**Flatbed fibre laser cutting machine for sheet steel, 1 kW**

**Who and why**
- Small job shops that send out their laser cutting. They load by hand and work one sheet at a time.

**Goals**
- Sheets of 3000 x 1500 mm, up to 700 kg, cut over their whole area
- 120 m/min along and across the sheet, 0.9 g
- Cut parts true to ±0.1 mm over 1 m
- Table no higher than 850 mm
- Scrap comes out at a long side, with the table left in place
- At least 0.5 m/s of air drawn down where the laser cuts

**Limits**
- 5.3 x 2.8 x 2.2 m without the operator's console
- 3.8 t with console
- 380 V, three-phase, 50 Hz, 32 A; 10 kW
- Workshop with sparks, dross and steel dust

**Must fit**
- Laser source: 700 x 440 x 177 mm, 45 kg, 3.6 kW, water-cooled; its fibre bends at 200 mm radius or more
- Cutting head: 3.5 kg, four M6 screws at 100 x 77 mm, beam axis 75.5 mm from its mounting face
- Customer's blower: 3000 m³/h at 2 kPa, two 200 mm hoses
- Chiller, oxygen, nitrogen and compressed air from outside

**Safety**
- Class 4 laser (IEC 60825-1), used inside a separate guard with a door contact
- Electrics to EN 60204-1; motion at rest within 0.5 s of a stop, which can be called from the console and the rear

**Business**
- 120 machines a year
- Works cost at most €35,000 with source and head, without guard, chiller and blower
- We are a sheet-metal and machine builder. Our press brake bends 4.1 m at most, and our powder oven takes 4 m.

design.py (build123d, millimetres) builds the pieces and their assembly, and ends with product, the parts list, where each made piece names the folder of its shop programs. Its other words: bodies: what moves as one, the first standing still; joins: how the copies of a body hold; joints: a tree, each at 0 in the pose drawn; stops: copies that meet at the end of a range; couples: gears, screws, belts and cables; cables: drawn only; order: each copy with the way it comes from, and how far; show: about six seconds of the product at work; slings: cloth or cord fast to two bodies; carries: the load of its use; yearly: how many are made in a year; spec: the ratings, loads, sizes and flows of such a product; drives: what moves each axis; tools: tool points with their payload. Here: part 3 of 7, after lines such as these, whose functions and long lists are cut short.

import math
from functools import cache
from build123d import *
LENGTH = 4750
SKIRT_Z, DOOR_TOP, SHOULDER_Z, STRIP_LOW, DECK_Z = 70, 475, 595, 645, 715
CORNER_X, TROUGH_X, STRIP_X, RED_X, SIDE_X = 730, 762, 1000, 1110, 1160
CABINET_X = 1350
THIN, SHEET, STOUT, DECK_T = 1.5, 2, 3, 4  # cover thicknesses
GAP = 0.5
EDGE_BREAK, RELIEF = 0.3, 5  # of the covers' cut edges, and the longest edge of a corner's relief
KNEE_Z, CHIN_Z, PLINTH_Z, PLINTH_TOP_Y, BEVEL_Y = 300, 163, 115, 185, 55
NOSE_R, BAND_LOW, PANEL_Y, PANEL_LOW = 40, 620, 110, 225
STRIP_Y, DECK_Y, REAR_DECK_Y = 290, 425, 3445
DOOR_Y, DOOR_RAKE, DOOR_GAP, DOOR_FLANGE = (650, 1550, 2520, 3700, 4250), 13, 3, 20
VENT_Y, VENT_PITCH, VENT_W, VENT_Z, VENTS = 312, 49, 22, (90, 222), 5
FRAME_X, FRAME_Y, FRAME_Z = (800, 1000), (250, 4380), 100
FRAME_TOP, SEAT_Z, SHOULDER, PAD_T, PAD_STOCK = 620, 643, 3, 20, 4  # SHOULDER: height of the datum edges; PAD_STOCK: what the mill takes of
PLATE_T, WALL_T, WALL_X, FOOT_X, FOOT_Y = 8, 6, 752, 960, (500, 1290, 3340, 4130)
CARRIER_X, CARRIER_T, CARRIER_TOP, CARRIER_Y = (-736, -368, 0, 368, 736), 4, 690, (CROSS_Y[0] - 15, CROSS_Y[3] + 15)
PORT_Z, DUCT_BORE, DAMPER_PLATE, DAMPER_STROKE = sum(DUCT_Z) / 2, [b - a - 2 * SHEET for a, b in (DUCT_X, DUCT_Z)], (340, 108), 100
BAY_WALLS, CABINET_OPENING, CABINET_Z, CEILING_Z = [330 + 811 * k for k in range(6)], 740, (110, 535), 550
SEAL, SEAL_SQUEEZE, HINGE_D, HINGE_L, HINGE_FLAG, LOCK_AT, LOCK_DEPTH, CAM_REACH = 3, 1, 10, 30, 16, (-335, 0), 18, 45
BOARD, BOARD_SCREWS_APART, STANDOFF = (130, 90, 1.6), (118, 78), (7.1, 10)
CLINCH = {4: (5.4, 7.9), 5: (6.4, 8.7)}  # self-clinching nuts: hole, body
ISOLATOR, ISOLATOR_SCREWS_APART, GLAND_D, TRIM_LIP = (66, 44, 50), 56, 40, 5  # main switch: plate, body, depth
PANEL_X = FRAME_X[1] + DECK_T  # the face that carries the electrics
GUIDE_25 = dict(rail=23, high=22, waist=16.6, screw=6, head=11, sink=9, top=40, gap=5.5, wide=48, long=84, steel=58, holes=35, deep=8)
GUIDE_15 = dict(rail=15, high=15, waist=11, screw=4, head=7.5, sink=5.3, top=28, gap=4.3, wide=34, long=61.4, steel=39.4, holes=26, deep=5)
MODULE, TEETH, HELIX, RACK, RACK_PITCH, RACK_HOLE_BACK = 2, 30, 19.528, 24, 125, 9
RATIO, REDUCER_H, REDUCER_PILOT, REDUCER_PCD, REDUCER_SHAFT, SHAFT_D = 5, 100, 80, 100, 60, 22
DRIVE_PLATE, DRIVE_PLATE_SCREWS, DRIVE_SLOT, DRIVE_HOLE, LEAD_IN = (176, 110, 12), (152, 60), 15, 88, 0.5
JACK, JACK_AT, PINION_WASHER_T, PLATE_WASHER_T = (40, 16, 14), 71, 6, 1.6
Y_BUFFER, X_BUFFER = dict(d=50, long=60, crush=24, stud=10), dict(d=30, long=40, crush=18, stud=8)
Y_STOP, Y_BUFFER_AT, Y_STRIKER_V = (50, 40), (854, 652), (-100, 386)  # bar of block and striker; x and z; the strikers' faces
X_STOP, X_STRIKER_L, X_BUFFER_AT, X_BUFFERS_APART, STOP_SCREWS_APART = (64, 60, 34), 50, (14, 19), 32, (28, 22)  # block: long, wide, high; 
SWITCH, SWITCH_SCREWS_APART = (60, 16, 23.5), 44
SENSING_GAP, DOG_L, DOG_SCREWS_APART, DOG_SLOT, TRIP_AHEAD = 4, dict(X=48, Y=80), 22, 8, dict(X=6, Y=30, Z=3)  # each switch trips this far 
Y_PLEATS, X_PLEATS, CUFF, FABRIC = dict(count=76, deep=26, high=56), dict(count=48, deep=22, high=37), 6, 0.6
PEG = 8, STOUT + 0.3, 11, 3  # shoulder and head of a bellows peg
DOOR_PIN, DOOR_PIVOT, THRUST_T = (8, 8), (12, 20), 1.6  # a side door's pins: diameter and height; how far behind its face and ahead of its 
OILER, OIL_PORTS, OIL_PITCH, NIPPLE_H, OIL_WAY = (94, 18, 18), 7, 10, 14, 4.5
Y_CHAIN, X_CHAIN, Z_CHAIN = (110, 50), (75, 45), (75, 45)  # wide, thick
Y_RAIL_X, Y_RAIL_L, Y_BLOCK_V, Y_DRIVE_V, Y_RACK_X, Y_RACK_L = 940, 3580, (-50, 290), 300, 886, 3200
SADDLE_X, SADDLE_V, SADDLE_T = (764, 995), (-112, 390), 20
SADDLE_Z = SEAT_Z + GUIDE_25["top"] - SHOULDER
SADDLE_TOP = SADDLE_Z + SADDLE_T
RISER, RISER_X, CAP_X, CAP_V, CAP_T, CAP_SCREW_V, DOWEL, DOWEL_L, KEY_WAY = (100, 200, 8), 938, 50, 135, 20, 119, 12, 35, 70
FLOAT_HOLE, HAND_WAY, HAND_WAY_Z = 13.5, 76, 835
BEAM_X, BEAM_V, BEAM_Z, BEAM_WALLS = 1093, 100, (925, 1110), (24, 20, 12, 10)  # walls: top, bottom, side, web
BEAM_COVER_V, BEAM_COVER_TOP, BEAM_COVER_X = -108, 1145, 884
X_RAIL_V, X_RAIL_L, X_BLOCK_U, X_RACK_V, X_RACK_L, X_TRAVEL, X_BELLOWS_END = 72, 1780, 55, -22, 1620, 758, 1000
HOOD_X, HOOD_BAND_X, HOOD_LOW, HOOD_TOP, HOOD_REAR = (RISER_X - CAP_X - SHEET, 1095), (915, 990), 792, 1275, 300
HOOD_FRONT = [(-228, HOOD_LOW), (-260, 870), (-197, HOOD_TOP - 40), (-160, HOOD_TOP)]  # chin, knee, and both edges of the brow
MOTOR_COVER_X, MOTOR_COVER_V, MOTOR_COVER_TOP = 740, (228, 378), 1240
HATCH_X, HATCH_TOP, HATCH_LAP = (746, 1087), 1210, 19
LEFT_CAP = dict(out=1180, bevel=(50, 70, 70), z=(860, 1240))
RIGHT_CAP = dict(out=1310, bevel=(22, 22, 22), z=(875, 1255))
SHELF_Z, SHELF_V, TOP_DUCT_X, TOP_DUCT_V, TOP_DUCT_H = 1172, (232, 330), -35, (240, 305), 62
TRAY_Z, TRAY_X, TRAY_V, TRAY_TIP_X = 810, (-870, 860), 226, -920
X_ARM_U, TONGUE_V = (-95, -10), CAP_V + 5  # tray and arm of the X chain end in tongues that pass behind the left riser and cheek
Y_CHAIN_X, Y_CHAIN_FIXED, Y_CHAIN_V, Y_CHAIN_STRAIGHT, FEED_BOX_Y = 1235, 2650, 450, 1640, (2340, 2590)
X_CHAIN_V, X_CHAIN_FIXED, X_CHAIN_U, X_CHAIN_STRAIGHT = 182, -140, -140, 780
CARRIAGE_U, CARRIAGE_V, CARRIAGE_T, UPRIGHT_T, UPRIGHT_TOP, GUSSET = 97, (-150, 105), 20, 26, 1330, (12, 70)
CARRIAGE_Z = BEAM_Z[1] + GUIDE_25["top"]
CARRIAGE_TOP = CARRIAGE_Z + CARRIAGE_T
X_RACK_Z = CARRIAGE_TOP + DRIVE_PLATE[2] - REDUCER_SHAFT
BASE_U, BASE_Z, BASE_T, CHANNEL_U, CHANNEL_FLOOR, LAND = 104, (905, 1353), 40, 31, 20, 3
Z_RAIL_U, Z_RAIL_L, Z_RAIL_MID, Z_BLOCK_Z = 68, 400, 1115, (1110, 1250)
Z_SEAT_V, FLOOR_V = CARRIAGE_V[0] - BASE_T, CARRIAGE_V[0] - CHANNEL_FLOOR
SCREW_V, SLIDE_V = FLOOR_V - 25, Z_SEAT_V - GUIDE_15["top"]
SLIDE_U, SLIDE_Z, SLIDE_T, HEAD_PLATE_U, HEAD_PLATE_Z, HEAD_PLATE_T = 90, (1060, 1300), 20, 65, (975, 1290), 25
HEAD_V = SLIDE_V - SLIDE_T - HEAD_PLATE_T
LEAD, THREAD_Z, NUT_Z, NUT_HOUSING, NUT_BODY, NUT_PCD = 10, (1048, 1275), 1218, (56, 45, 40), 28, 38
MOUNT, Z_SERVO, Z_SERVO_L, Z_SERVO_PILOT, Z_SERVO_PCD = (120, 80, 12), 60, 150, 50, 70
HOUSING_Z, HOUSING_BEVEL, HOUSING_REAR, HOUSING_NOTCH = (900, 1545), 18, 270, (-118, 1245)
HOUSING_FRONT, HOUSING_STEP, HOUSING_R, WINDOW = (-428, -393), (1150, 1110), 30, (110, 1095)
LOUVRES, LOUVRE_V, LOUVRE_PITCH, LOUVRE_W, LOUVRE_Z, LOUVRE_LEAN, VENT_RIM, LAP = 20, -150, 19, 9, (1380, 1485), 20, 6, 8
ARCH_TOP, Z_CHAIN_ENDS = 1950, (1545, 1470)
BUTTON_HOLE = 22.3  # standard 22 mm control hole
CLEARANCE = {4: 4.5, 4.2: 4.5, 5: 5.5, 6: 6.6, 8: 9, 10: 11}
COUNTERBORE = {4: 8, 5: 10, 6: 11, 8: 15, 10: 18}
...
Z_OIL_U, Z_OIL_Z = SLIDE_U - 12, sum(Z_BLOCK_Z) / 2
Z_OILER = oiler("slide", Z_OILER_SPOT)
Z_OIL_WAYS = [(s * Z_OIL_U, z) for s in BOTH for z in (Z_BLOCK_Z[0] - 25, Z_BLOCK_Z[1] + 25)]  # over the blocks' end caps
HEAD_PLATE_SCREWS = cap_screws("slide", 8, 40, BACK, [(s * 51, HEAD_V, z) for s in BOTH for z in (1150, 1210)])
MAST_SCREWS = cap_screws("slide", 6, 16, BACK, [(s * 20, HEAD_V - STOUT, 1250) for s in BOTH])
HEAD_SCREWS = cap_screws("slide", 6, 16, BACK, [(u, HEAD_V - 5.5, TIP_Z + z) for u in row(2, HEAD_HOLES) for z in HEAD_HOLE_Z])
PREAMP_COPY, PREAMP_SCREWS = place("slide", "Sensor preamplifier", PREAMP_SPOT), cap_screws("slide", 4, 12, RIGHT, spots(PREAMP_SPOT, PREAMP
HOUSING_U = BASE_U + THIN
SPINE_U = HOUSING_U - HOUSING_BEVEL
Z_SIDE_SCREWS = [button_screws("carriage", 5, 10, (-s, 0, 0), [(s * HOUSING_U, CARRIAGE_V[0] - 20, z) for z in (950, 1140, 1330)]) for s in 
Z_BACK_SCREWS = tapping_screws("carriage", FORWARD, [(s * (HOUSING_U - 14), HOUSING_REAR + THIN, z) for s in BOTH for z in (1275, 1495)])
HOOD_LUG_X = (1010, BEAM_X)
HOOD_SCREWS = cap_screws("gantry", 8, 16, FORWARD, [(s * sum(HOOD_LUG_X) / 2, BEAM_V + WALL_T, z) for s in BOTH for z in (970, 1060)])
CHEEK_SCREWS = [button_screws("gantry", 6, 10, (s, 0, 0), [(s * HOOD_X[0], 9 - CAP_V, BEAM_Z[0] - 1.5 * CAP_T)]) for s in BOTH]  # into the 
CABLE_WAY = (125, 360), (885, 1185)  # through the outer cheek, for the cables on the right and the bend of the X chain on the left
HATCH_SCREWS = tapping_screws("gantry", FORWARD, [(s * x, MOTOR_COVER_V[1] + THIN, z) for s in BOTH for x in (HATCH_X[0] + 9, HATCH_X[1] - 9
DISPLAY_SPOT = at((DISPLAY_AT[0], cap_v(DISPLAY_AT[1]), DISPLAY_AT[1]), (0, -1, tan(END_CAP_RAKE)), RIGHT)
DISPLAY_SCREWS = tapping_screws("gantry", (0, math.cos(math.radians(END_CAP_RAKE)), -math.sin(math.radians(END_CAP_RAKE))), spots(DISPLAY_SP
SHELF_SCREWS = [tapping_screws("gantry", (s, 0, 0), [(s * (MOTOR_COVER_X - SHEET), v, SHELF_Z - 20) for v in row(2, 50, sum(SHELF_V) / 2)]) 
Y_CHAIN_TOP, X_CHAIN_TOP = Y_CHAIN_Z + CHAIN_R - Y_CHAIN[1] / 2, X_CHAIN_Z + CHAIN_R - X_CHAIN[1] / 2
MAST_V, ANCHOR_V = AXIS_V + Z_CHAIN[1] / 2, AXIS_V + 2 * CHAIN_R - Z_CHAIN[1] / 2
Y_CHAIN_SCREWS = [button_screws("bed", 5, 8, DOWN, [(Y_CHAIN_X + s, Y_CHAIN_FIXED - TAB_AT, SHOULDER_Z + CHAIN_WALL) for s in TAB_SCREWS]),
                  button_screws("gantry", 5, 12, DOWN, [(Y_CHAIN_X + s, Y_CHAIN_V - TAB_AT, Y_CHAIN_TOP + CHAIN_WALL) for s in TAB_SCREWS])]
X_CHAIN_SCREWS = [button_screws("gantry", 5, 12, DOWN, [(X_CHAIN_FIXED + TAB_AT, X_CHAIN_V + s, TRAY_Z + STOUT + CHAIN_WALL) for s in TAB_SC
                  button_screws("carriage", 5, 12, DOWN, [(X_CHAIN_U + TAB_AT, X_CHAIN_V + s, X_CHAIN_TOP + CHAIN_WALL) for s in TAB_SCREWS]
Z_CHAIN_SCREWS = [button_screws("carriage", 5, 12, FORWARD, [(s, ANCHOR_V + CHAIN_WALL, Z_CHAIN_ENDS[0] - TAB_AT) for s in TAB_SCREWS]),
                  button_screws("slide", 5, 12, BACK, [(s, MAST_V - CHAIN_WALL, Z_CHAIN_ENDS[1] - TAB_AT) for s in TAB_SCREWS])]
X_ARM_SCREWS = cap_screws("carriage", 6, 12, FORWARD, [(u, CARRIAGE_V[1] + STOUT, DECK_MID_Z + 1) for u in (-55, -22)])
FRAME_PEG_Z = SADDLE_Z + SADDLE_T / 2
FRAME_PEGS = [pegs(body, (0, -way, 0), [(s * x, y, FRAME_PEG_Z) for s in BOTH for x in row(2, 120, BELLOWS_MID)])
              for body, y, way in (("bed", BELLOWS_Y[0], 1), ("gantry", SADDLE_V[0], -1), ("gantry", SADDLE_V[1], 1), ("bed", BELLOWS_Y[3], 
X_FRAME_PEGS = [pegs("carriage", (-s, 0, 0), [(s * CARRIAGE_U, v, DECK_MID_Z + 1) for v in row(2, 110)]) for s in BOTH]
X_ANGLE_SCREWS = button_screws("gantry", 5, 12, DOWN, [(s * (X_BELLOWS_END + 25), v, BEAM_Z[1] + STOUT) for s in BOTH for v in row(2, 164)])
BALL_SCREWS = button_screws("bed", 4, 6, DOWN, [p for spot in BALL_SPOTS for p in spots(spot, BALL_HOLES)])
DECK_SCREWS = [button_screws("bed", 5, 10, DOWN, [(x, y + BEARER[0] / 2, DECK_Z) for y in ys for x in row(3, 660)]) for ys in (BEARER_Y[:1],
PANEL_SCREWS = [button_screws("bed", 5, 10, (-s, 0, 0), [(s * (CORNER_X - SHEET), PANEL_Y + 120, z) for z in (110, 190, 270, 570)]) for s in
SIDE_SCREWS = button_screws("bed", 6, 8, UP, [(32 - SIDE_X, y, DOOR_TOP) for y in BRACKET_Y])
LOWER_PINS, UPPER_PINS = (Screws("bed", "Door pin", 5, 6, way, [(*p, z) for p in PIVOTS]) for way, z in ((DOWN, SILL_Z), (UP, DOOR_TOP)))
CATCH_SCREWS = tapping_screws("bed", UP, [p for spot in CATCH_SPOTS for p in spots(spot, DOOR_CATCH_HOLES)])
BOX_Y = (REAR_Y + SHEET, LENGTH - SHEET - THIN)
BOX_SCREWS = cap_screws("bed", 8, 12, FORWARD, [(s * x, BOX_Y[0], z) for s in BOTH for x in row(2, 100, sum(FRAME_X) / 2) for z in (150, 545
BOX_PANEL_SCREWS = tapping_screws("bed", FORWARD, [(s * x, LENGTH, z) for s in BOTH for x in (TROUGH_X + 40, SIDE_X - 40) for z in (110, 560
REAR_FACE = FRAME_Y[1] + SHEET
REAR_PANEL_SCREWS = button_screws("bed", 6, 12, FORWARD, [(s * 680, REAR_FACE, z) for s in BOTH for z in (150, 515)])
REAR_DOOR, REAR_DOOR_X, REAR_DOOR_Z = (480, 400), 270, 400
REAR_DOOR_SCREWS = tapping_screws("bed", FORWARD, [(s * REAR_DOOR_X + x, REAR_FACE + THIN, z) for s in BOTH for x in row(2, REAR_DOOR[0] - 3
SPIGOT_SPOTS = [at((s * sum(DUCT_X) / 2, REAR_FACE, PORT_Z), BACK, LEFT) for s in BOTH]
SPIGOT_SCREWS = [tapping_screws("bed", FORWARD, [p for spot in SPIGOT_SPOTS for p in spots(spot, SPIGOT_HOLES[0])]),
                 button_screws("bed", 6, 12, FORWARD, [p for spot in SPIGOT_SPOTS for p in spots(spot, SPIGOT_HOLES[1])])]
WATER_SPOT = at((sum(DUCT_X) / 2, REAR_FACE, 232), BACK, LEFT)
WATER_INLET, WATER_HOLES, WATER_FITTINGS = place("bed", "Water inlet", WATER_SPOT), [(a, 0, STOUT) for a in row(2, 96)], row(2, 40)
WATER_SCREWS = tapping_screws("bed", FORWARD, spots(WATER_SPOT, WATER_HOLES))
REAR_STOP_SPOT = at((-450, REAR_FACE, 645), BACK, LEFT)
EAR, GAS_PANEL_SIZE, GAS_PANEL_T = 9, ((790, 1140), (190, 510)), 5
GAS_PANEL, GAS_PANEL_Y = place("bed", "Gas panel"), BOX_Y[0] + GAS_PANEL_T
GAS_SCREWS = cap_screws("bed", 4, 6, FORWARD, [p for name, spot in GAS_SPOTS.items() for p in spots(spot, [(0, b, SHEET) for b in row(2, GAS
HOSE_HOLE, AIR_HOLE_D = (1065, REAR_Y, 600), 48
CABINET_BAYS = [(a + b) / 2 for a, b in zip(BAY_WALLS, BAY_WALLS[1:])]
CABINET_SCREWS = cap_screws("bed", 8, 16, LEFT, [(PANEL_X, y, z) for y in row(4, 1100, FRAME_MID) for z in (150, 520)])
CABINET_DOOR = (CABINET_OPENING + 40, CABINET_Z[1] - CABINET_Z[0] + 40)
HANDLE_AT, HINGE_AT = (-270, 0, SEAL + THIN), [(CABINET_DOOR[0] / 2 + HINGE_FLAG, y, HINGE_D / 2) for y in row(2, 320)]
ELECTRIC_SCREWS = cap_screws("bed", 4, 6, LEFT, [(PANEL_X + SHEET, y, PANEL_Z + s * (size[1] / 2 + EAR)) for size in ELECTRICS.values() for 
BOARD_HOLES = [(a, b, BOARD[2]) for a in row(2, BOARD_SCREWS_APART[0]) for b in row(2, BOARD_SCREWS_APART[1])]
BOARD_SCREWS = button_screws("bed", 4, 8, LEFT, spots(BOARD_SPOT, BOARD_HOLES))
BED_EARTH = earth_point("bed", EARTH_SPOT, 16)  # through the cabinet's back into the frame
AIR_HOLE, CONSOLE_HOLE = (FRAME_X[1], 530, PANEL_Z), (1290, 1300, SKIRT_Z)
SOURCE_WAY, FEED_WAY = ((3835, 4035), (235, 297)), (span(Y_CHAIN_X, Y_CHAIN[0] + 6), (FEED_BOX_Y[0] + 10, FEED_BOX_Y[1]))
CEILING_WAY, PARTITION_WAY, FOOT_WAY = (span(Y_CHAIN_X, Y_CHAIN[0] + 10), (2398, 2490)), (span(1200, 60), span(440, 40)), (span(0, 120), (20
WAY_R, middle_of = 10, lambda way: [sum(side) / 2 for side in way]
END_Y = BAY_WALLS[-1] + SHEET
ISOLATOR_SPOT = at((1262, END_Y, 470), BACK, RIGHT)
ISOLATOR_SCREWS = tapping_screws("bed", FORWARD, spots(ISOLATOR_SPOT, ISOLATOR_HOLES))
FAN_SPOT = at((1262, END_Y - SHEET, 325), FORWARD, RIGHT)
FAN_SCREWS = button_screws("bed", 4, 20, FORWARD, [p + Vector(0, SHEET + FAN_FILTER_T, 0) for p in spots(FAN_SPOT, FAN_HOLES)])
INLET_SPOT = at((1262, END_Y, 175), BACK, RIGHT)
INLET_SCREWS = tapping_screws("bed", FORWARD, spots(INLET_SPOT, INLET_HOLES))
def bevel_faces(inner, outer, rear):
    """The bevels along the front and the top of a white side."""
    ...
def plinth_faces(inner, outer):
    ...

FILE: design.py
def make_front_side_frame(edge=EDGE_BREAK):
    front, top = bevel_faces(RED_X, SIDE_X, DOOR_Y[0])
    face = [front[0], front[1], top[1], (SIDE_X, DOOR_Y[0], DOOR_TOP), (SIDE_X, door_y(SKIRT_Z), SKIRT_Z)]
    lean = (VENT_Z[1] - VENT_Z[0]) * tan(DOOR_RAKE)
    with BuildPart() as frame:
        add(folded(flipped([face, front, top]), SHEET, RIGHT, beside=flipped(plinth_faces(RED_X, SIDE_X))[:2]))
        slab(across(-SIDE_X), [[(y, VENT_Z[0]), (y + VENT_W, VENT_Z[0]), (y + VENT_W + lean, VENT_Z[1]), (y + lean, VENT_Z[1])]
                               for y in [VENT_Y + k * VENT_PITCH for k in range(VENTS)]], SHEET, CUT)
        break_edges(frame, edge, stepped=True)
    return frame.part


def make_door_head(edge=EDGE_BREAK):
    with BuildPart() as head:
        slab(level(DOOR_TOP), rectangle((SHEET - SIDE_X, 50 - SIDE_X), (DOOR_Y[0] + 25, DOOR_Y[-1] - 5)), SHEET)
        clear(SIDE_SCREWS)
        clear(UPPER_PINS, d=CLINCH[5][0])
        tap(CATCH_SCREWS)
        break_edges(head, edge)
    return head.part


def side_door(k, edge):
    top, rear = DOOR_TOP - DOOR_GAP, DOOR_Y[k + 1] - DOOR_GAP
    front = (lambda z: door_y(z) + DOOR_GAP) if k == 0 else (lambda z: DOOR_Y[k] + DOOR_GAP)
    face = [(-SIDE_X, y, z) for y, z in ((front(top), top), (front(SKIRT_Z), SKIRT_Z), (rear, SKIRT_Z), (rear, top))]
    toe = Vector(face[1]) + Vector(0, 15 * (k == 0), 0)  # room for the punch at the raked corner
    with BuildPart() as door:
        add(folded([face] + [flange(p, q, RIGHT, DOOR_FLANGE) for p, q in (face[:2], (tuple(toe), face[2]), face[2:], face[::-3])], THIN, RIGHT))
        rods([LOWER_PINS.points[k]], UP, DOOR_PIN[0] + 0.5, DOOR_TOP, CUT)
        break_edges(door, edge, stepped=True)
    return door.part


def make_front_side_door(edge=EDGE_BREAK):
    return side_door(0, edge)


def make_second_side_door(edge=EDGE_BREAK):
    return side_door(1, edge)


def make_third_side_door(edge=EDGE_BREAK):
    return side_door(2, edge)


def make_rear_side_door(edge=EDGE_BREAK):
    return side_door(3, edge)


def make_front_deck(edge=EDGE_BREAK):
    profile = [(DECK_Y, CARRIER_TOP + 2), (DECK_Y, DECK_Z), (nose_y(DECK_Z), DECK_Z), (nose_y(BAND_LOW), BAND_LOW)]
    with BuildPart() as deck:
        add(folded(run_along("x", profile, 1 - CORNER_X, CORNER_X - 1), DECK_T, FORWARD, {2: NOSE_R - DECK_T}))
        rods([p for p in BALL_SCREWS.points if abs(p.X) < CORNER_X], DOWN, BALL_SCREWS.d, 10, CUT)
        clear(DECK_SCREWS[0])
        break_edges(deck, edge)
    return deck.part


def front_plate(low, high):
    x = CORNER_X - SHEET
    faces = run_along("z", [(-x, PANEL_Y + 140), (-x, PANEL_Y), (x, PANEL_Y), (x, PANEL_Y + 140)], low, high)
    add(folded(faces, SHEET, RIGHT))
    clear(*PANEL_SCREWS)


def make_front_panel(edge=EDGE_BREAK):
    with BuildPart() as panel:
        front_plate(PANEL_LOW + GAP, BAND_LOW + 10)
        break_edges(panel, edge)
    return panel.part


def make_front_sill(edge=EDGE_BREAK):
    with BuildPart() as sill:
        front_plate(SKIRT_Z, PANEL_LOW)
        break_edges(sill, edge)
    return sill.part


def make_rear_deck(edge=EDGE_BREAK):
    profile = [(REAR_DECK_Y, CARRIER_TOP + 2), (REAR_DECK_Y, DECK_Z), (REAR_FACE + DECK_T + 3, DECK_Z), (REAR_FACE + DECK_T + 3, CARRIER_TOP)]
    with BuildPart() as deck:
        add(folded(run_along("x", profile, 2 - TROUGH_X, TROUGH_X - 2), DECK_T, BACK))
        clear(DECK_SCREWS[1])
        break_edges(deck, edge)
    return deck.part


def make_rear_panel(edge=EDGE_BREAK):
    with BuildPart() as panel:
        slab(facing(REAR_FACE), rectangle((2 - TROUGH_X, TROUGH_X - 2), (SKIRT_Z, DECK_Z - 8)), SHEET)
        slab(facing(REAR_FACE), [rectangle(span(s * REAR_DOOR_X, REAR_DOOR[0] - 60), span(REAR_DOOR_Z, REAR_DOOR[1] - 30), 10) for s in BOTH], SHEET, CUT)
        slab(facing(REAR_FACE), [rectangle(span(spot.position.X, DUCT_BORE[0]), span(PORT_Z, DUCT_BORE[1]), 3) for spot in SPIGOT_SPOTS], SHEET, CUT)
        rods(spots(WATER_SPOT, [(a, 0, 0) for a in WATER_FITTINGS]), FORWARD, 26, SHEET, CUT)
        rods([REAR_STOP_SPOT.position], FORWARD, BUTTON_HOLE, SHEET, CUT)
        clear(REAR_PANEL_SCREWS, SPIGOT_SCREWS[1])
        tap(REAR_DOOR_SCREWS, SPIGOT_SCREWS[0], WATER_SCREWS)
        break_edges(panel, edge)
    return panel.part


def make_rear_door(edge=EDGE_BREAK):
    with BuildPart() as door:
        slab(facing(REAR_FACE + THIN), rectangle(span(0, REAR_DOOR[0]), span(REAR_DOOR_Z, REAR_DOOR[1]), 6), THIN)
        slab(facing(REAR_FACE + THIN), [rectangle(span(x, 10), (250, 390)) for x in row(15, 22)], THIN, CUT)
        rods([(p.X - REAR_DOOR_X, p.Y, p.Z) for p in REAR_DOOR_SCREWS.points if p.X > 0], FORWARD, CLEARANCE[4.2], THIN, CUT)
        break_edges(door, edge)
    return door.part


def box_outline(inset=0):
    a, b, low, top = TROUGH_X + inset, SIDE_X - inset, SKIRT_Z + inset, STRIP_LOW - inset
    return [(a, low), (b, low), (b, SHOULDER_Z - inset * tan(22.5), 2 * SHEET), (RED_X - inset * tan(22.5), top, 2 * SHEET), (a, top)]


def make_rear_box_shell(edge=EDGE_BREAK):
    with BuildPart() as shell:
        add(folded(run_along("y", [(SIDE_X, SKIRT_Z), (SIDE_X, SHOULDER_Z), (RED_X, STRIP_LOW), (TROUGH_X, STRIP_LOW)], *BOX_Y), SHEET, LEFT))
        break_edges(shell, edge)
    return shell.part


def make_rear_box_wall(edge=EDGE_BREAK):
    with BuildPart() as wall:
        slab(across(TROUGH_X), rectangle(BOX_Y, (SKIRT_Z, STRIP_LOW - SHEET)), SHEET)
        break_edges(wall, edge)
    return wall.part


def make_rear_box_front(edge=EDGE_BREAK):
    with BuildPart() as front:
        slab(facing(BOX_Y[0]), box_outline(), SHEET)
        clear(BOX_SCREWS)
        rods([HOSE_HOLE], BACK, AIR_HOLE_D, SHEET, CUT)
        break_edges(front, edge)
    return front.part


def make_gas_panel():
    with BuildPart() as panel:
        slab(facing(GAS_PANEL_Y), rectangle(*GAS_PANEL_SIZE, 6), GAS_PANEL_T)
        tap(GAS_SCREWS, through=10)
    return panel.part


def make_rear_box_ring(edge=EDGE_BREAK):
    with BuildPart() as ring:
        slab(facing(BOX_Y[1] + SHEET), box_outline(), SHEET)
        slab(facing(BOX_Y[1] + SHEET), box_outline(55), SHEET, CUT)
        tap(BOX_PANEL_SCREWS)
        break_edges(ring, edge)
    return ring.part


def make_rear_box_panel(edge=EDGE_BREAK):
    with BuildPart() as panel:
        slab(facing(LENGTH), box_outline(25), THIN)
        clear(BOX_PANEL_SCREWS)
        break_edges(panel, edge)
    return panel.part


# ======== Cabinet

WEDGE_X = CABINET_X - (SIDE_X - RED_X)
WEDGE_TOP = [(RED_X + 1, PLINTH_TOP_Y, STRIP_LOW), (WEDGE_X, PLINTH_TOP_Y, STRIP_LOW), (WEDGE_X, BAY_WALLS[0], STRIP_LOW), (RED_X + 1, BAY_WALLS[0], STRIP_LOW)]


def make_right_plinth(edge=EDGE_BREAK):
    with BuildPart() as plinth:
        add(folded(plinth_faces(WEDGE_X, CABINET_X), SHEET, BACK, beside=[bevel_faces(WEDGE_X, CABINET_X, BAY_WALLS[0])[0], WEDGE_TOP]))
        break_edges(plinth, edge, seam=lambda p: p.X > WEDGE_X - SHEET or p.Z > STRIP_LOW - SHEET)
    return plinth.part


def make_wedge(edge=EDGE_BREAK):
    front, top = bevel_faces(WEDGE_X, CABINET_X, BAY_WALLS[0])
    face = [front[0], front[1], top[1], (CABINET_X, BAY_WALLS[0], SKIRT_Z)]
    with BuildPart() as wedge:
        add(folded([face, front, top, WEDGE_TOP], SHEET, LEFT, beside=plinth_faces(WEDGE_X, CABINET_X)[:2]))
        break_edges(wedge, edge, stepped=True, seam=lambda p: p.Y < PLINTH_TOP_Y + SHEET and p.Z > SKIRT_Z + SHEET)
    return wedge.part


def make_cabinet_back():
    with BuildPart() as back:
        slab(across(FRAME_X[1]), rectangle((BAY_WALLS[0], END_Y - SHEET), (SKIRT_Z + SHEET, CEILING_Z)), DECK_T)
        slab(across(FRAME_X[1]), rectangle(*SOURCE_WAY, WAY_R), DECK_T, CUT)
        slab(across(FRAME_X[1]), [rectangle([y + a for a in FOOT_WAY[0]], FOOT_WAY[1], WAY_R) for y in FOOT_Y], DECK_T, CUT)  # for a spanner on the feet
        clear(CABINET_SCREWS, BED_EARTH[2])
        tap(ELECTRIC_SCREWS, through=10)
        rods([AIR_HOLE], RIGHT, AIR_HOLE_D, DECK_T, CUT)
        rods(BOARD_SCREWS.points, LEFT, STANDOFF[0], 20, CUT)
    return back.part


def make_cabinet_front(edge=EDGE_BREAK):
    profile = [(CABINET_X, SHOULDER_Z - SHEET), (CABINET_X, SKIRT_Z), (FRAME_X[1], SKIRT_Z)]
    with BuildPart() as front:
        add(folded(run_along("y", profile, BAY_WALLS[0], END_Y - SHEET), SHEET, LEFT))
        slab(across(CABINET_X - SHEET), [rectangle(span(y, CABINET_OPENING), CABINET_Z, 8) for y in CABINET_BAYS], SHEET, CUT)
        rods([CONSOLE_HOLE], UP, GLAND_D + 0.5, SHEET, CUT)
        break_edges(front, edge)
    return front.part

def make_cabinet_top(edge=EDGE_BREAK):
    profile = [(CABINET_X, SHOULDER_Z), (SIDE_X, SHOULDER_Z), (RED_X, STRIP_LOW)]
    with BuildPart() as top:
        add(folded(run_along("y", profile, BAY_WALLS[0], END_Y - SHEET), SHEET, DOWN))
        slab(level(SHOULDER_Z - SHEET), rectangle(*FEED_WAY, 15), SHEET, CUT)
        clear(Y_CHAIN_SCREWS[0], d=CLINCH[5][0])
        break_edges(top, edge)
    return top.part


def rib_plate():
    inner, outer, low, top = PANEL_X, CABINET_X - SHEET, SKIRT_Z + SHEET, SHOULDER_Z - SHEET
    slab(facing(SHEET), [(inner, low), (outer - 3, low), (outer, low + 3), (outer, top), (RED_X, top), (RED_X, CEILING_Z), (inner, CEILING_Z)], SHEET)


def make_cabinet_rib():
    with BuildPart() as rib:
        rib_plate()
        slab(facing(SHEET), rectangle((PANEL_X + 40, CABINET_X - 32), (SKIRT_Z + 32, CEILING_Z - 22), 20), SHEET, CUT)
    return rib.part


def make_cabinet_partition():
    with BuildPart() as partition:
        rib_plate()
        slab(facing(SHEET), rectangle(*PARTITION_WAY, WAY_R), SHEET, CUT)
    return partition.part


def make_cabinet_ceiling():
    with BuildPart() as ceiling:
        slab(level(CEILING_Z - SHEET), rectangle((PANEL_X, CABINET_X - SHEET), (SHEET, BAY_WALLS[1] - BAY_WALLS[0])), SHEET)
    return ceiling.part


def make_feed_ceiling():
    with BuildPart() as ceiling:
        add(make_cabinet_ceiling())
        slab(level(CEILING_Z - SHEET), rectangle(CEILING_WAY[0], [y - BAY_WALLS[2] for y in CEILING_WAY[1]], WAY_R), SHEET, CUT)
    return ceiling.part


def make_cabinet_end(edge=EDGE_BREAK):
    with BuildPart() as end:
        slab(facing(END_Y), [(FRAME_X[1], SKIRT_Z), (CABINET_X, SKIRT_Z, 2 * SHEET), (CABINET_X, SHOULDER_Z), (SIDE_X, SHOULDER_Z), (RED_X, STRIP_LOW),
                             (FRAME_X[1] + 15, STRIP_LOW), (FRAME_X[1] + 15, CEILING_Z), (FRAME_X[1], CEILING_Z)], SHEET)
        fan, inlet, switch = FAN_SPOT.position, INLET_SPOT.position, ISOLATOR_SPOT.position
        slab(facing(END_Y), rectangle(span(switch.X, ISOLATOR[1] + 2), span(switch.Z, ISOLATOR[1] + 2), 3), SHEET, CUT)
        slab(facing(END_Y), [rectangle(span(x, 8), span(fan.Z, 92)) for x in row(7, 13, fan.X)] + [rectangle(span(inlet.X, 90), span(inlet.Z, 90), 6)], SHEET, CUT)
        rods([HOSE_HOLE], FORWARD, AIR_HOLE_D + 16, 2 * SHEET, CUT)
        clear(FAN_SCREWS)
        tap(INLET_SCREWS, ISOLATOR_SCREWS)
        break_edges(end, edge)
    return end.part


DOOR_SLOTS = (15, 40, -185, 100)  # count, pitch, lower end, height


def make_cabinet_door(edge=EDGE_BREAK):
    count, pitch, low, high = DOOR_SLOTS
    with BuildPart() as door:
        slab(level(SEAL), rectangle(span(0, CABINET_DOOR[0]), span(0, CABINET_DOOR[1]), 5), THIN)
        slab(level(SEAL), [[(x, low), (x + 10, low), (x + 35, low + high), (x + 25, low + high)] for x in row(count, pitch, -17.5)], THIN, CUT)
        slab(level(SEAL), rectangle(span(HANDLE_AT[0], 26), span(HANDLE_AT[1], 90)), THIN, CUT)
        rods([(*LOCK_AT, SEAL)], UP, BUTTON_HOLE, THIN, CUT)
        break_edges(door, edge)
    return door.part


def make_valve_board():
    with BuildPart() as board:
        slab(Plane.XY, rectangle(span(0, BOARD[0]), span(0, BOARD[1]), 3), BOARD[2])
        rods(BOARD_HOLES, DOWN, 4.3, BOARD[2], CUT)
    return board.part


def make_feed_box(edge=EDGE_BREAK):
    (a, b), top = span(Y_CHAIN_X, Y_CHAIN[0] + 20), SHOULDER_Z + 105
    lid = [(a, FEED_BOX_Y[1], top), (a, FEED_BOX_Y[0], top), (b, FEED_BOX_Y[0], top), (b, FEED_BOX_Y[1], top)]
    with BuildPart() as box:
        add(folded([lid] + [flange(p, q, DOWN, top - SHOULDER_Z) for p, q in zip(lid, lid[1:])], THIN, DOWN))
        break_edges(box, edge)
    return box.part


# ======== Gantry

def drive_seat(drive):
    rods([drive.frame.position + Vector(0, 0, 5)], DOWN, DRIVE_HOLE, 30, CUT)
    tap(drive.plate_screws, drive.jack_screws, through=40)


BLOCK_SEAT = (Y_RAIL_X - GUIDE_25["wide"] / 2 - 2, Y_RAIL_X + GUIDE_25["wide"] / 2)  # the blocks lie against its outer flank


def make_right_saddle():
    with BuildPart() as saddle:
        block(SADDLE_X, SADDLE_V, (SADDLE_Z, SADDLE_TOP))
        block(BLOCK_SEAT, SADDLE_V, (SADDLE_Z, SADDLE_Z + SHOULDER), CUT)
        drive_seat(Y_DRIVES[0])
        sink(Y_BLOCK_SCREWS)
        tap(Y_SWITCH_SCREWS, Y_OILERS[0][1], FRAME_PEGS[1], FRAME_PEGS[2])
        rods([(*Y_SWITCH_AT, SADDLE_Z)], UP, 9, SADDLE_T, CUT)  # the switch's lead
        rods([(Y_RAIL_X, v, SADDLE_Z) for v in OIL_WAY_V], UP, 12, SADDLE_T, CUT)  # oil lines
        rods([(Y_RACK_X, OILER_AT[1], SADDLE_Z)], UP, OIL_WAY, SADDLE_T, CUT)
    return saddle.part


def make_y_striker():
    with BuildPart() as striker:
        block(span(0, Y_STOP[0]), span(0, Y_STOP[1]), (Y_BUFFER_AT[1] - Y_BUFFER["d"] / 2, SADDLE_Z))
    return striker.part


def make_left_saddle():
    return other_hand(make_right_saddle())


def make_riser():
    with BuildPart() as riser:
        tube(Plane.XY, RISER, BEAM_Z[0] - 2 * CAP_T - SADDLE_TOP, 2 * RISER[2])
        rods([(-RISER[0], v, z - SADDLE_TOP) for v, z in RISER_COVER_HOLES], RIGHT, 5, 2 * RISER[0], CUT)
        rods([(-RISER[0], Y_BLOCK_V[0] + 5, HAND_WAY_Z - SADDLE_TOP)], RIGHT, HAND_WAY, 2 * RISER[0], CUT)  # to the front block's screws, with the beam on
    return riser.part


def make_riser_cap():
    with BuildPart() as cap:
        block(span(RISER_X, 2 * CAP_X), (-CAP_V, CAP_V), (BEAM_Z[0] - 2 * CAP_T, BEAM_Z[0] - CAP_T))
        tap(CAP_SCREWS, through=55)
        tap(CHEEK_SCREWS[0])
        with Locations((2 * RISER_X, 0, 0)):  # so that it serves on either side
            tap(CHEEK_SCREWS[1])
        rods(DOWEL_POINTS, UP, DOWEL, CAP_T, CUT)
        rods(DOWEL_POINTS, DOWN, 9, CAP_T, CUT)  # the dowel stands on this step, and is driven out from below
        rods([(RISER_X, Y_BLOCK_V[0], BEAM_Z[0])], DOWN, KEY_WAY, 2 * CAP_T, CUT)  # for the key to the front block's screws
    return cap.part


def make_adapter_plate():
    with BuildPart() as plate:
        block(span(RISER_X, 2 * CAP_X), (-CAP_V, CAP_V), (BEAM_Z[0] - CAP_T, BEAM_Z[0]))
        sink(ADAPTER_SCREWS)
        clear(CAP_SCREWS, d=FLOAT_HOLE)
        rods(DOWEL_POINTS + BEAM_DOWEL_POINTS, UP, DOWEL, 2 * CAP_T, CUT)
    return plate.part


def make_riser_cover():
    with BuildPart() as cover:
        slab(across(RISER_X - RISER[0] / 2 - SHEET), rectangle((SADDLE_V[0], CAP_V), (HOOD_LOW, BEAM_Z[0] - 2 * CAP_T - 1), 3), SHEET)
        clear(RISER_COVER_SCREWS[0])
    return cover.part


def make_reducer_plate():
    long, wide, t = DRIVE_PLATE
    with BuildPart() as plate:
        block(span(0, long), span(0, wide), (0, t))
        with Locations((0, 0, t)):
            CounterSinkHole(REDUCER_PILOT / 2, REDUCER_PILOT / 2 + LEAD_IN, counter_sink_angle=90)
        with Locations(*[at((*p, 0), DOWN) for p in square(REDUCER_PCD)]):
            CounterBoreHole(CLEARANCE[6] / 2, COUNTERBORE[6] / 2, t - 5)
        with BuildSketch():
            with GridLocations(*DRIVE_PLATE_SCREWS, 2, 2):
                SlotOverall(DRIVE_SLOT, CLEARANCE[8], rotation=90)
        extrude(amount=t, mode=CUT)
    return plate.part


def make_jack_block():
    with BuildPart() as jack:
        block(span(0, JACK[0]), span(0, JACK[1]), (0, JACK[2]))
        rods([(x, 0, 0) for x in row(2, JACK[0] - 14)], UP, CLEARANCE[5], JACK[2], CUT)
        rods([(0, -JACK[1] / 2, JACK[2] / 2)], BACK, 6, JACK[1], CUT)
    return jack.part


def make_pinion_washer():
    with BuildPart() as washer:
        spun(rectangle((CLEARANCE[6] / 2, 16), (0, PINION_WASHER_T)))
    return washer.part


def stop_bar(ends, holes):
    block(ends, span(0, X_STOP[1]), (0, X_STOP[2]))
    rods(holes, DOWN, CLEARANCE[8], X_STOP[2], CUT)
    rods(holes, UP, COUNTERBORE[8], X_STOP[2], CUT)


def make_buffer_block():
    with BuildPart() as stop:
        stop_bar((0, X_STOP[0]), X_STOP_HOLES)
        rods(X_BUFFER_HOLES, RIGHT, X_BUFFER["stud"], 12, CUT)
        rods(X_BUFFER_HOLES, RIGHT, 6.8, 15.5, CUT)
    return stop.part


def make_x_striker():
    with BuildPart() as striker:
        stop_bar(span(0, X_STRIKER_L), X_STRIKER_HOLES)
    return striker.part


def dowel_seats(points, way, depth):
    """Reamed holes for dowels that begin at these points, with a way to drive them out."""
    rods(points, way, DOWEL, DOWEL_L, CUT)
    rods(points, way, 9, depth, CUT)


BEAM_LEDGE, RACK_LAND = BEAM_Z[1] + 4, (X_RACK_V + MODULE - RACK, X_RACK_V - 4)


def beam_section(stock=0):
    """Outline and cells of the extrusion. Its underside and seats carry machining stock, and its shoulders so much that it lies level on its back."""
    (low, top), (roof, floor, side, web), seat = BEAM_Z, BEAM_WALLS, X_RAIL_V - GUIDE_25["rail"] / 2 + stock
    ledge, land = X_RACK_Z + stock if stock else BEAM_LEDGE, RACK_LAND
    outer = [(-BEAM_V, low - stock), (BEAM_V, low - stock), (BEAM_V, top + stock), (seat, top + stock), (seat, ledge), (50, ledge), (50, top), (land[1], top),
             (land[1], X_RACK_Z + stock), *([] if stock else [(land[0], X_RACK_Z), (land[0], ledge)]), (-seat, ledge), (-seat, top + stock), (-BEAM_V, top + stock)]
    middle = (low + floor + top - roof) / 2
    return outer, [rectangle(sorted((s * side / 2, s * (BEAM_V - side))), z) for s in BOTH for z in ((low + floor, middle - web / 2), (middle + web / 2, top - roof))]


def make_beam():
    outer, cells = beam_section()
    with BuildPart() as beam:
        slab(across(-BEAM_X), outer, 2 * BEAM_X)
        slab(across(-BEAM_X), cells, 2 * BEAM_X, CUT)
        tap(X_RAIL_SCREWS, X_RACK_SCREWS, X_STOP_SCREWS, X_ANGLE_SCREWS, BEAM_COVER_SCREWS)
        tap(ADAPTER_SCREWS, through=35)
        dowel_seats(BEAM_DOWEL_POINTS, UP, CAP_T + BEAM_WALLS[1])
        tap(TRAY_SCREWS, HOOD_SCREWS, X_DOG_SCREWS, BEAM_EARTH[2], through=22)
    return beam.part


def make_beam_cover(edge=EDGE_BREAK):
    low = BEAM_Z[0] - THIN
    with BuildPart() as cover:
        add(folded(run_along("x", [(BEAM_COVER_V, BEAM_COVER_TOP), (BEAM_COVER_V, low), (-55, low)], -BEAM_COVER_X, BEAM_COVER_X), THIN, BACK))
        clear(BEAM_COVER_SCREWS)
        break_edges(cover, edge)
    return cover.part


def chain_floor(x, v, z, tip):
    """A level face under the X chain, with a tongue that runs on to the left as far as `tip`."""
    (left, right), (front, rear) = x, v
    return [(a, b, z) for a, b in ((left, front), (right, front), (right, rear), (tip, rear), (tip, TONGUE_V), (left, TONGUE_V))]


def make_x_chain_tray(edge=EDGE_BREAK):
    wall = run_along("x", [(BEAM_V, 980), (BEAM_V, TRAY_Z)], *TRAY_X)
    lip = run_along("x", [(TRAY_V, TRAY_Z), (TRAY_V, TRAY_Z + 45)], TRAY_TIP_X, TRAY_X[1])
    with BuildPart() as tray:
        add(folded([*wall, chain_floor(TRAY_X, (BEAM_V, TRAY_V), TRAY_Z, TRAY_TIP_X), *lip], STOUT, BACK))
        clear(TRAY_SCREWS, X_CHAIN_SCREWS[0])
        break_edges(tray, edge)
    return tray.part


def make_x_trip_dog():
    face = CARRIAGE_V[1] + SWITCH[2] + SENSING_GAP
    with BuildPart() as dog:
        add(folded(run_along("x", [(BEAM_V, 1050), (BEAM_V, 1100), (face, 1125), (face, DECK_MID_Z + 9)], *span(0, DOG_L["X"])), STOUT, BACK))
        with BuildSketch(facing(BEAM_V + STOUT)):  # slots for setting the trip point
            with Locations(*[(x, X_DOG_SCREWS.points[0].Z) for x in row(2, DOG_SCREWS_APART)]):
                SlotCenterToCenter(DOG_SLOT, CLEARANCE[5])
        extrude(amount=STOUT, mode=CUT)
    return dog.part


def hooks(plane, places, z, low):
    """Slots, open below, by which a bellows frame hangs on its pegs: it lifts off with its bellows, and needs no tool."""
    r = PEG[0] / 2 + 0.25
    slab(plane, [[(a - r, low), (a + r, low), (a + r, z + PEG[0] / 2, 2), (a - r, z + PEG[0] / 2, 2)] for a in places], STOUT, CUT)


def make_y_bellows_frame():
    half, top = (BELLOWS_X[1] - BELLOWS_X[0]) / 2, DECK_Z - STOUT
    low = top - Y_PLEATS["high"]
    with BuildPart() as frame:
        slab(Plane.XZ, [(-half, top), (half, top), (half, low), (half - 12, low), (half - 12, SADDLE_Z), (12 - half, SADDLE_Z), (12 - half, low), (-half, low)], STOUT)
        hooks(Plane.XZ, row(2, 120), FRAME_PEG_Z, SADDLE_Z)
    return frame.part


def make_x_bellows_frame():
    with BuildPart() as frame:
        slab(across(CARRIAGE_U), rectangle(span(0, 2 * BEAM_V + 4), (CARRIAGE_Z + 1, CARRIAGE_TOP)), STOUT)
        hooks(across(CARRIAGE_U), [p.Y for p in X_FRAME_PEGS[0].points], X_FRAME_PEGS[0].points[0].Z, CARRIAGE_Z)
    return frame.part


def make_x_bellows_angle():
    x, z = X_BELLOWS_END, BEAM_Z[1]
    half = [(63, z + 16), (63, z), (BEAM_V - 2, z), (BEAM_V + 2, z + 20), (BEAM_V + 2, CARRIAGE_TOP)]
    upright = [(x, v, h) for v, h in half + [(-v, h) for v, h in reversed(half)]]
    with BuildPart() as angle:
        add(folded([upright, *[flange(*upright[k:k + 2], RIGHT, 40) for k in (1, 7)]], STOUT, RIGHT))
        clear(X_ANGLE_SCREWS)
    return angle.part


HOOD_PROFILE = [*HOOD_FRONT, (HOOD_REAR, HOOD_TOP), (HOOD_REAR, MOTOR_COVER_TOP)]
HOOD_R = 8
HOOD_RIM = [HOOD_PROFILE[0], *[(*p, HOOD_R) for p in HOOD_PROFILE[1:-1]], HOOD_PROFILE[-1]]


def hood_band(x0, x1, edge, inset=0):
    profile = [(p.X, p.Y) for p in shifted([Vector(p) for p in HOOD_PROFILE], [inset] * 5 + [0], Vector(DOWN))]
    profile[-1] = HOOD_REAR - inset, MOTOR_COVER_TOP
    with BuildPart() as band:
        add(folded(run_along("x", profile, x0, x1), SHEET, BACK, {k: HOOD_R - SHEET - inset for k in range(1, 5)}))
        break_edges(band, edge)
    return band.part


def make_hood_core(edge=EDGE_BREAK):
    return hood_band(HOOD_BAND_X[0] - 20, HOOD_BAND_X[1] + 20, edge, SHEET)


def make_inner_hood_band(edge=EDGE_BREAK):
    return hood_band(HOOD_X[0] + SHEET, HOOD_BAND_X[0], edge)


def make_outer_hood_band(edge=EDGE_BREAK):
    return hood_band(HOOD_BAND_X[1], HOOD_X[1] - SHEET, edge)


def inner_cheek(x, edge, notch=()):
    top, rear = CARRIAGE_TOP + 8, notch[-1][0] if notch else MOTOR_COVER_V[0]
    with BuildPart() as cheek:
        slab(across(x), [*HOOD_RIM, (MOTOR_COVER_V[0], MOTOR_COVER_TOP), *notch, (rear, top), (BEAM_COVER_V - 8, top), (BEAM_COVER_V - 8, HOOD_LOW)], SHEET)
        clear(*CHEEK_SCREWS, d=CLEARANCE[6] + 1)
        break_edges(cheek, edge, seam=lambda p: p.Y > MOTOR_COVER_V[0] - GAP)
    return cheek.part


def make_right_inner_cheek(edge=EDGE_BREAK):
    return inner_cheek(HOOD_X[0], edge)


def make_left_inner_cheek(edge=EDGE_BREAK):  # notched for the bend of the X chain
    return inner_cheek(-HOOD_X[0] - SHEET, edge, [(MOTOR_COVER_V[0], HOOD_TOP - 12), (CAP_V, HOOD_TOP - 12)])


def make_outer_cheek(edge=EDGE_BREAK):
    with BuildPart() as cheek:
        slab(across(HOOD_X[1] - SHEET), [*HOOD_RIM, (MOTOR_COVER_V[1], MOTOR_COVER_TOP), (MOTOR_COVER_V[1], HOOD_LOW)], SHEET)
        slab(across(HOOD_X[1] - SHEET), rectangle(*CABLE_WAY, 15), SHEET, CUT)
        break_edges(cheek, edge)
    return cheek.part


def make_hood_lug():
    with BuildPart() as lug:
        slab(facing(BEAM_V + WALL_T), rectangle(HOOD_LUG_X, (BEAM_Z[0] + 15, BEAM_Z[1] - 15)), WALL_T)
        clear(HOOD_SCREWS)
    return lug.part


def make_motor_hatch(edge=EDGE_BREAK):
    with BuildPart() as hatch:
        slab(facing(MOTOR_COVER_V[1] + THIN), rectangle(HATCH_X, (HOOD_LOW, HATCH_TOP), 5), THIN)
        clear(HATCH_SCREWS)
        break_edges(hatch, edge)
    return hatch.part


def make_right_motor_cover(edge=EDGE_BREAK):
    front, rear = MOTOR_COVER_V
    with BuildPart() as cover:
        add(folded(run_along("z", [(BEAM_X, rear), (MOTOR_COVER_X, rear), (MOTOR_COVER_X, front), (HOOD_X[0], front)], HOOD_LOW, MOTOR_COVER_TOP - SHEET), SHEET, FORWARD))
        slab(across(MOTOR_COVER_X), rectangle((TOP_DUCT_V[0] + 5, TOP_DUCT_V[1] - 5), (SHELF_Z, SHELF_Z + 45), 5), SHEET, CUT)
        slab(facing(rear), rectangle((HATCH_X[0] + HATCH_LAP, HATCH_X[1] - HATCH_LAP), (HOOD_LOW - 20, HATCH_TOP - HATCH_LAP), 10), SHEET, CUT)  # the motor's way out
        tap(SHELF_SCREWS[0], HATCH_SCREWS)
        break_edges(cover, edge, seam=lambda p: p.X > HOOD_X[0] - GAP and p.Y < front + 2 * SHEET)
    return cover.part


def make_left_motor_cover(edge=EDGE_BREAK):
    return other_hand(make_right_motor_cover(edge))


def make_motor_cover_lid(edge=EDGE_BREAK):
    with BuildPart() as lid:
        slab(level(MOTOR_COVER_TOP - SHEET), rectangle((MOTOR_COVER_X, BEAM_X), MOTOR_COVER_V), SHEET)
        break_edges(lid, edge)
    return lid.part


def end_cap_faces(out, bevel, z):
    (low, top), root, rear = z, HOOD_X[1], MOTOR_COVER_V[1]
    edge, eave = out - bevel[0], top - bevel[2]
    foot, knee, toe, peak = (out, cap_v(low) + bevel[1], low), (out, cap_v(eave) + bevel[1], eave), (edge, cap_v(low), low), (edge, cap_v(top), top)
    return [[foot, (out, rear, low), (out, rear, eave), knee],
            [foot, knee, peak, toe], [toe, peak, (root, cap_v(top), top), (root, cap_v(low), low)],
            [knee, (out, rear, eave), (edge, rear, top), peak], [peak, (edge, rear, top), (root, rear, top), (root, cap_v(top), top)],
            [(out, rear, low), (out, rear, eave), (edge, rear, top), (root, rear, top), (root, rear, low)]]


def make_left_end_cap(edge=EDGE_BREAK):
    with BuildPart() as cap:
        add(folded(flipped(end_cap_faces(**LEFT_CAP)), THIN, RIGHT))
        break_edges(cap, edge, stepped=True)
    return cap.part


def make_right_end_cap(edge=EDGE_BREAK):
    with BuildPart() as cap:
        add(folded(end_cap_faces(**RIGHT_CAP), THIN, LEFT))
        slab(facing(MOTOR_COVER_V[1]), rectangle(span(Y_CHAIN_X, Y_CHAIN[0] + 4), (Y_CHAIN_TOP, Y_CHAIN_TOP + Y_CHAIN[1] + 2), 3), THIN, CUT)
        tap(DISPLAY_SCREWS)
        rods([DISPLAY_SPOT.position], DISPLAY_SCREWS.way, 16, THIN, CUT)
        break_edges(cap, edge, stepped=True)
    return cap.part


def make_y_chain_arm(edge=EDGE_BREAK):
    rear = MOTOR_COVER_V[1]
    with BuildPart() as arm:
        add(folded(run_along("x", [(rear, Y_CHAIN_TOP - 50), (rear, Y_CHAIN_TOP), (Y_CHAIN_V + 10, Y_CHAIN_TOP)], *span(Y_CHAIN_X, Y_CHAIN[0])), STOUT, BACK))
        clear(Y_CHAIN_SCREWS[1])
        break_edges(arm, edge)
    return arm.part


def make_rear_shelf(edge=EDGE_BREAK):
    x, (front, rear) = MOTOR_COVER_X, SHELF_V
    top = [(x, front, SHELF_Z), (x, rear, SHELF_Z), (-x, rear, SHELF_Z), (-x, front, SHELF_Z)]
    with BuildPart() as shelf:
        add(folded([top] + [flange(p, q, DOWN, 32) for p, q in zip(top, top[1:])], SHEET, DOWN))
        clear(*SHELF_SCREWS)
        break_edges(shelf, edge)
    return shelf.part


def make_top_duct(edge=EDGE_BREAK):
    (front, rear), top = TOP_DUCT_V, SHELF_Z + TOP_DUCT_H
    with BuildPart() as duct:
        add(folded(run_along("x", [(front, SHELF_Z), (front, top), (rear, top), (rear, SHELF_Z)], TOP_DUCT_X, MOTOR_COVER_X - 5), THIN, BACK))
        break_edges(duct, edge)
    return duct.part


# ======== Carriage and slide

DRAFT, CAST_STOCK, ROOT_R = 2, 2.5, 3


def carriage_casting(stock=CAST_STOCK):
    """The casting with its machining stock; it is drawn upward from its underside."""
    (front, rear), low, top = CARRIAGE_V, CARRIAGE_Z - stock, CARRIAGE_TOP - 2
    rise, wide = UPRIGHT_TOP - low, CARRIAGE_U + stock + 1
    lean, back = rise * tan(DRAFT / 2), front + UPRIGHT_T
    with BuildPart() as casting:
        with BuildSketch(level(low)):
            with Locations((0, (front + rear - lean) / 2)):
                Rectangle(2 * wide, rear - front + 2 * stock + lean)
        extrude(amount=top - low, taper=DRAFT / 2)
        with BuildSketch(level(low)):
            with Locations((0, (front - stock + back) / 2)):
                Rectangle(2 * wide, back - front + stock + 2 * lean)
        extrude(amount=rise, taper=DRAFT / 2)
        for s in BOTH:  # gussets
            u, (t, reach) = s * (CARRIAGE_U - 10), GUSSET
            loft([level(top - 1) * outline(rectangle(span(u, t + 3), (back - 10, back + reach))), level(UPRIGHT_TOP - 15) * outline(rectangle(span(u, t - 3), (back - 10, back + 6)))], ruled=True)
        with BuildSketch(level(top - 1)):  # pad of the reducer plate
            with Locations((0, 25)):
                RectangleRounded(DRIVE_PLATE[0] + 8, 146, 6)
        extrude(amount=3 + stock, taper=10)
        roots = casting.faces().filter_by(Plane.XY).filter_by_position(Axis.Z, top, top).edges()
        fillet([edge for edge in roots if abs(edge.center().X) < wide - 2 and edge.center().Y < rear], ROOT_R)
    return casting.part


def make_carriage():
    with BuildPart() as carriage:
        add(carriage_casting())
        block((-2 * CARRIAGE_U, 2 * CARRIAGE_U), (CARRIAGE_V[0] + UPRIGHT_T + GUSSET[1] + 2, 2 * CARRIAGE_V[1]), (CARRIAGE_TOP, UPRIGHT_TOP), CUT)
        block((-2 * CARRIAGE_U, 2 * CARRIAGE_U), CARRIAGE_V, (CARRIAGE_Z, UPRIGHT_TOP), Mode.INTERSECT)
        for s in BOTH:
            block((s * CARRIAGE_U, 2 * s * CARRIAGE_U), CARRIAGE_V, (CARRIAGE_Z, CARRIAGE_TOP + 2), CUT)
        drive_seat(X_DRIVE)
        sink(X_BLOCK_SCREWS)
        tap(X_SWITCH_SCREWS, X_ARM_SCREWS, *X_FRAME_PEGS, Z_BASE_SCREWS, X_OILER[1])
        tap(X_STRIKER_SCREWS, through=50)
        dowel_seats(Z_DOWEL_POINTS, BACK, CHANNEL_FLOOR + UPRIGHT_T + 10)
        rods([(*p, CARRIAGE_Z) for p in X_OIL_WAYS], UP, OIL_WAY, CARRIAGE_T, CUT)
    return carriage.part


def make_x_chain_arm():
    rear = CARRIAGE_V[1]
    upright = run_along("x", [(rear, CARRIAGE_Z), (rear, X_CHAIN_TOP)], *X_ARM_U)
    with BuildPart() as arm:
        add(folded([*upright, chain_floor(X_ARM_U, (rear, X_CHAIN_V + X_CHAIN[0] / 2), X_CHAIN_TOP, X_CHAIN_U - 5)], STOUT, BACK))
        clear(X_ARM_SCREWS, X_CHAIN_SCREWS[1])
    return arm.part

def make_z_base():
    shoulder, rear = Z_RAIL_U - GUIDE_15["rail"] / 2, CARRIAGE_V[0]
    half = [(BASE_U, rear), (BASE_U, Z_SEAT_V), (shoulder, Z_SEAT_V), (shoulder, Z_SEAT_V - LAND), (CHANNEL_U, Z_SEAT_V - LAND), (CHANNEL_U, FLOOR_V)]
    with BuildPart() as base:
        slab(level(BASE_Z[0]), half + [(-u, v) for u, v in reversed(half)], BASE_Z[1] - BASE_Z[0])
        sink(Z_BASE_SCREWS)
        rods(Z_BASE_SCREWS.points, FORWARD, COUNTERBORE[8], 20, CUT)
        tap(Z_RAIL_SCREWS, Z_SWITCH_SCREWS, MOUNT_SCREWS, *Z_SIDE_SCREWS)
        tap(SUPPORT_SCREWS, through=60)
        rods(Z_DOWEL_POINTS, BACK, DOWEL, CHANNEL_FLOOR, CUT)
    return base.part


def make_z_motor_mount():
    with BuildPart() as mount:
        block(span(0, MOUNT[0]), (CARRIAGE_V[0] - MOUNT[1], CARRIAGE_V[0]), (BASE_Z[1], Z_MOTOR_Z))
        with Locations((0, SCREW_V, Z_MOTOR_Z)):
            CounterSinkHole(Z_SERVO_PILOT / 2, Z_SERVO_PILOT / 2 + LEAD_IN, counter_sink_angle=90)
        clear(MOUNT_SCREWS)
        tap(Z_MOTOR_SCREWS, through=25)
    return mount.part


def make_nut_housing():
    wide, deep, high = NUT_HOUSING
    with BuildPart() as housing:
        block(span(0, wide), (SLIDE_V, SLIDE_V + deep), (NUT_Z, NUT_Z + high))
        with Locations(at((0, SCREW_V, NUT_Z), DOWN)):
            CounterSinkHole(NUT_BODY / 2, NUT_BODY / 2 + LEAD_IN, counter_sink_angle=90)  # ball nut 1610
        tap(NUT_SCREWS, NUT_BLOCK_SCREWS)
    return housing.part


def make_z_slide():
    with BuildPart() as slide:
        block((-SLIDE_U, SLIDE_U), (SLIDE_V - SLIDE_T, SLIDE_V), SLIDE_Z)
        sink(Z_BLOCK_SCREWS, NUT_BLOCK_SCREWS)
        tap(HEAD_PLATE_SCREWS, through=50)
        tap(Z_OILER[1])
        rods([(u, SLIDE_V, z) for u, z in Z_OIL_WAYS], FORWARD, OIL_WAY, SLIDE_T, CUT)
        rods([(-Z_OIL_U, SLIDE_V, Z_OIL_Z)], FORWARD, 12, SLIDE_T, CUT)  # the ball nut's oil line
    return slide.part


def make_head_plate():
    with BuildPart() as plate:
        block((-HEAD_PLATE_U, HEAD_PLATE_U), (HEAD_V, HEAD_V + HEAD_PLATE_T), HEAD_PLATE_Z)
        clear(HEAD_PLATE_SCREWS)
        tap(HEAD_SCREWS, MAST_SCREWS, PREAMP_SCREWS)
    return plate.part


def make_chain_mast():
    profile = [(HEAD_V, 1232), (HEAD_V, 1300), (MAST_V + STOUT, 1345), (MAST_V + STOUT, Z_CHAIN_ENDS[1] + 10)]
    with BuildPart() as mast:
        add(folded(run_along("x", profile, -34, 34), STOUT, FORWARD))
        clear(MAST_SCREWS, Z_CHAIN_SCREWS[1])
    return mast.part


def z_side_faces(notch):
    (low, top), (upper, lower), (step_top, step_low), (column, eave), b = HOUSING_Z, HOUSING_FRONT, HOUSING_STEP, HOUSING_NOTCH, HOUSING_BEVEL
    side = [(HOUSING_U, v, z) for v, z in ((HOUSING_REAR, eave), (HOUSING_REAR, top - b), (upper + 2 * b, top - b), (upper + b, top - 2 * b), (upper + b, step_top),
                                           (lower + b, step_low), (lower + b, low), (column, low), (column, eave), *notch)]
    bevel = Vector(-1, -1, 0).normalized(), b * math.sqrt(2) - 0.5
    return [side, flange(side[0], side[1], LEFT, 26), flange(side[3], side[4], *bevel), flange(side[5], side[6], *bevel)]


def z_top_faces():
    top, front, b = HOUSING_Z[1], HOUSING_FRONT[0] + 2 * HOUSING_BEVEL, HOUSING_BEVEL
    return run_along("y", [(-HOUSING_U, top - b), (-SPINE_U, top), (SPINE_U, top), (HOUSING_U, top - b)], front, HOUSING_REAR)


def louvre(front, rear, rim=0):
    """A leaning slot, or a field of slots with a rim round it."""
    low, top = LOUVRE_Z
    lean = lambda z: LOUVRE_LEAN * (z - low) / (top - low)
    corners = (front - rim, low - rim), (rear + rim, low - rim), (rear + rim, top + rim), (front - rim, top + rim)
    return [(v + lean(z), z, 4) if rim else (v + lean(z), z) for v, z in corners]


VENT_FIELD = LOUVRE_V, LOUVRE_V + (LOUVRES - 1) * LOUVRE_PITCH + LOUVRE_W


def make_z_vent(edge=EDGE_BREAK):  # lies sunk behind its opening in the side
    with BuildPart() as vent:
        slab(across(BASE_U - THIN), louvre(*VENT_FIELD, VENT_RIM + LAP), THIN)
        slab(across(BASE_U - THIN), [louvre(v, v + LOUVRE_W) for v in range(*VENT_FIELD, LOUVRE_PITCH)], THIN, CUT)
        break_edges(vent, edge)
    return vent.part


def z_side(notch, edge):
    with BuildPart() as side:
        add(folded(z_side_faces(notch), THIN, LEFT, beside=z_top_faces()[2:]))
        slab(across(BASE_U), louvre(*VENT_FIELD, VENT_RIM), THIN, CUT)
        clear(Z_SIDE_SCREWS[0])
        tap(Z_BACK_SCREWS)
        break_edges(side, edge, stepped=True, seam=lambda p: p.Z > HOUSING_Z[1] - HOUSING_BEVEL - 2 * THIN)
    return side.part


def make_right_z_side(edge=EDGE_BREAK):
    return z_side([], edge)


def make_left_z_side(edge=EDGE_BREAK):  # notched for the X chain
    (front, rear), eave, top = span(X_CHAIN_V, X_CHAIN[0] + 12), HOUSING_NOTCH[1], X_CHAIN_TOP + X_CHAIN[1] + 6
    return other_hand(z_side([(front, eave), (front, top), (rear, top), (rear, eave)], edge))
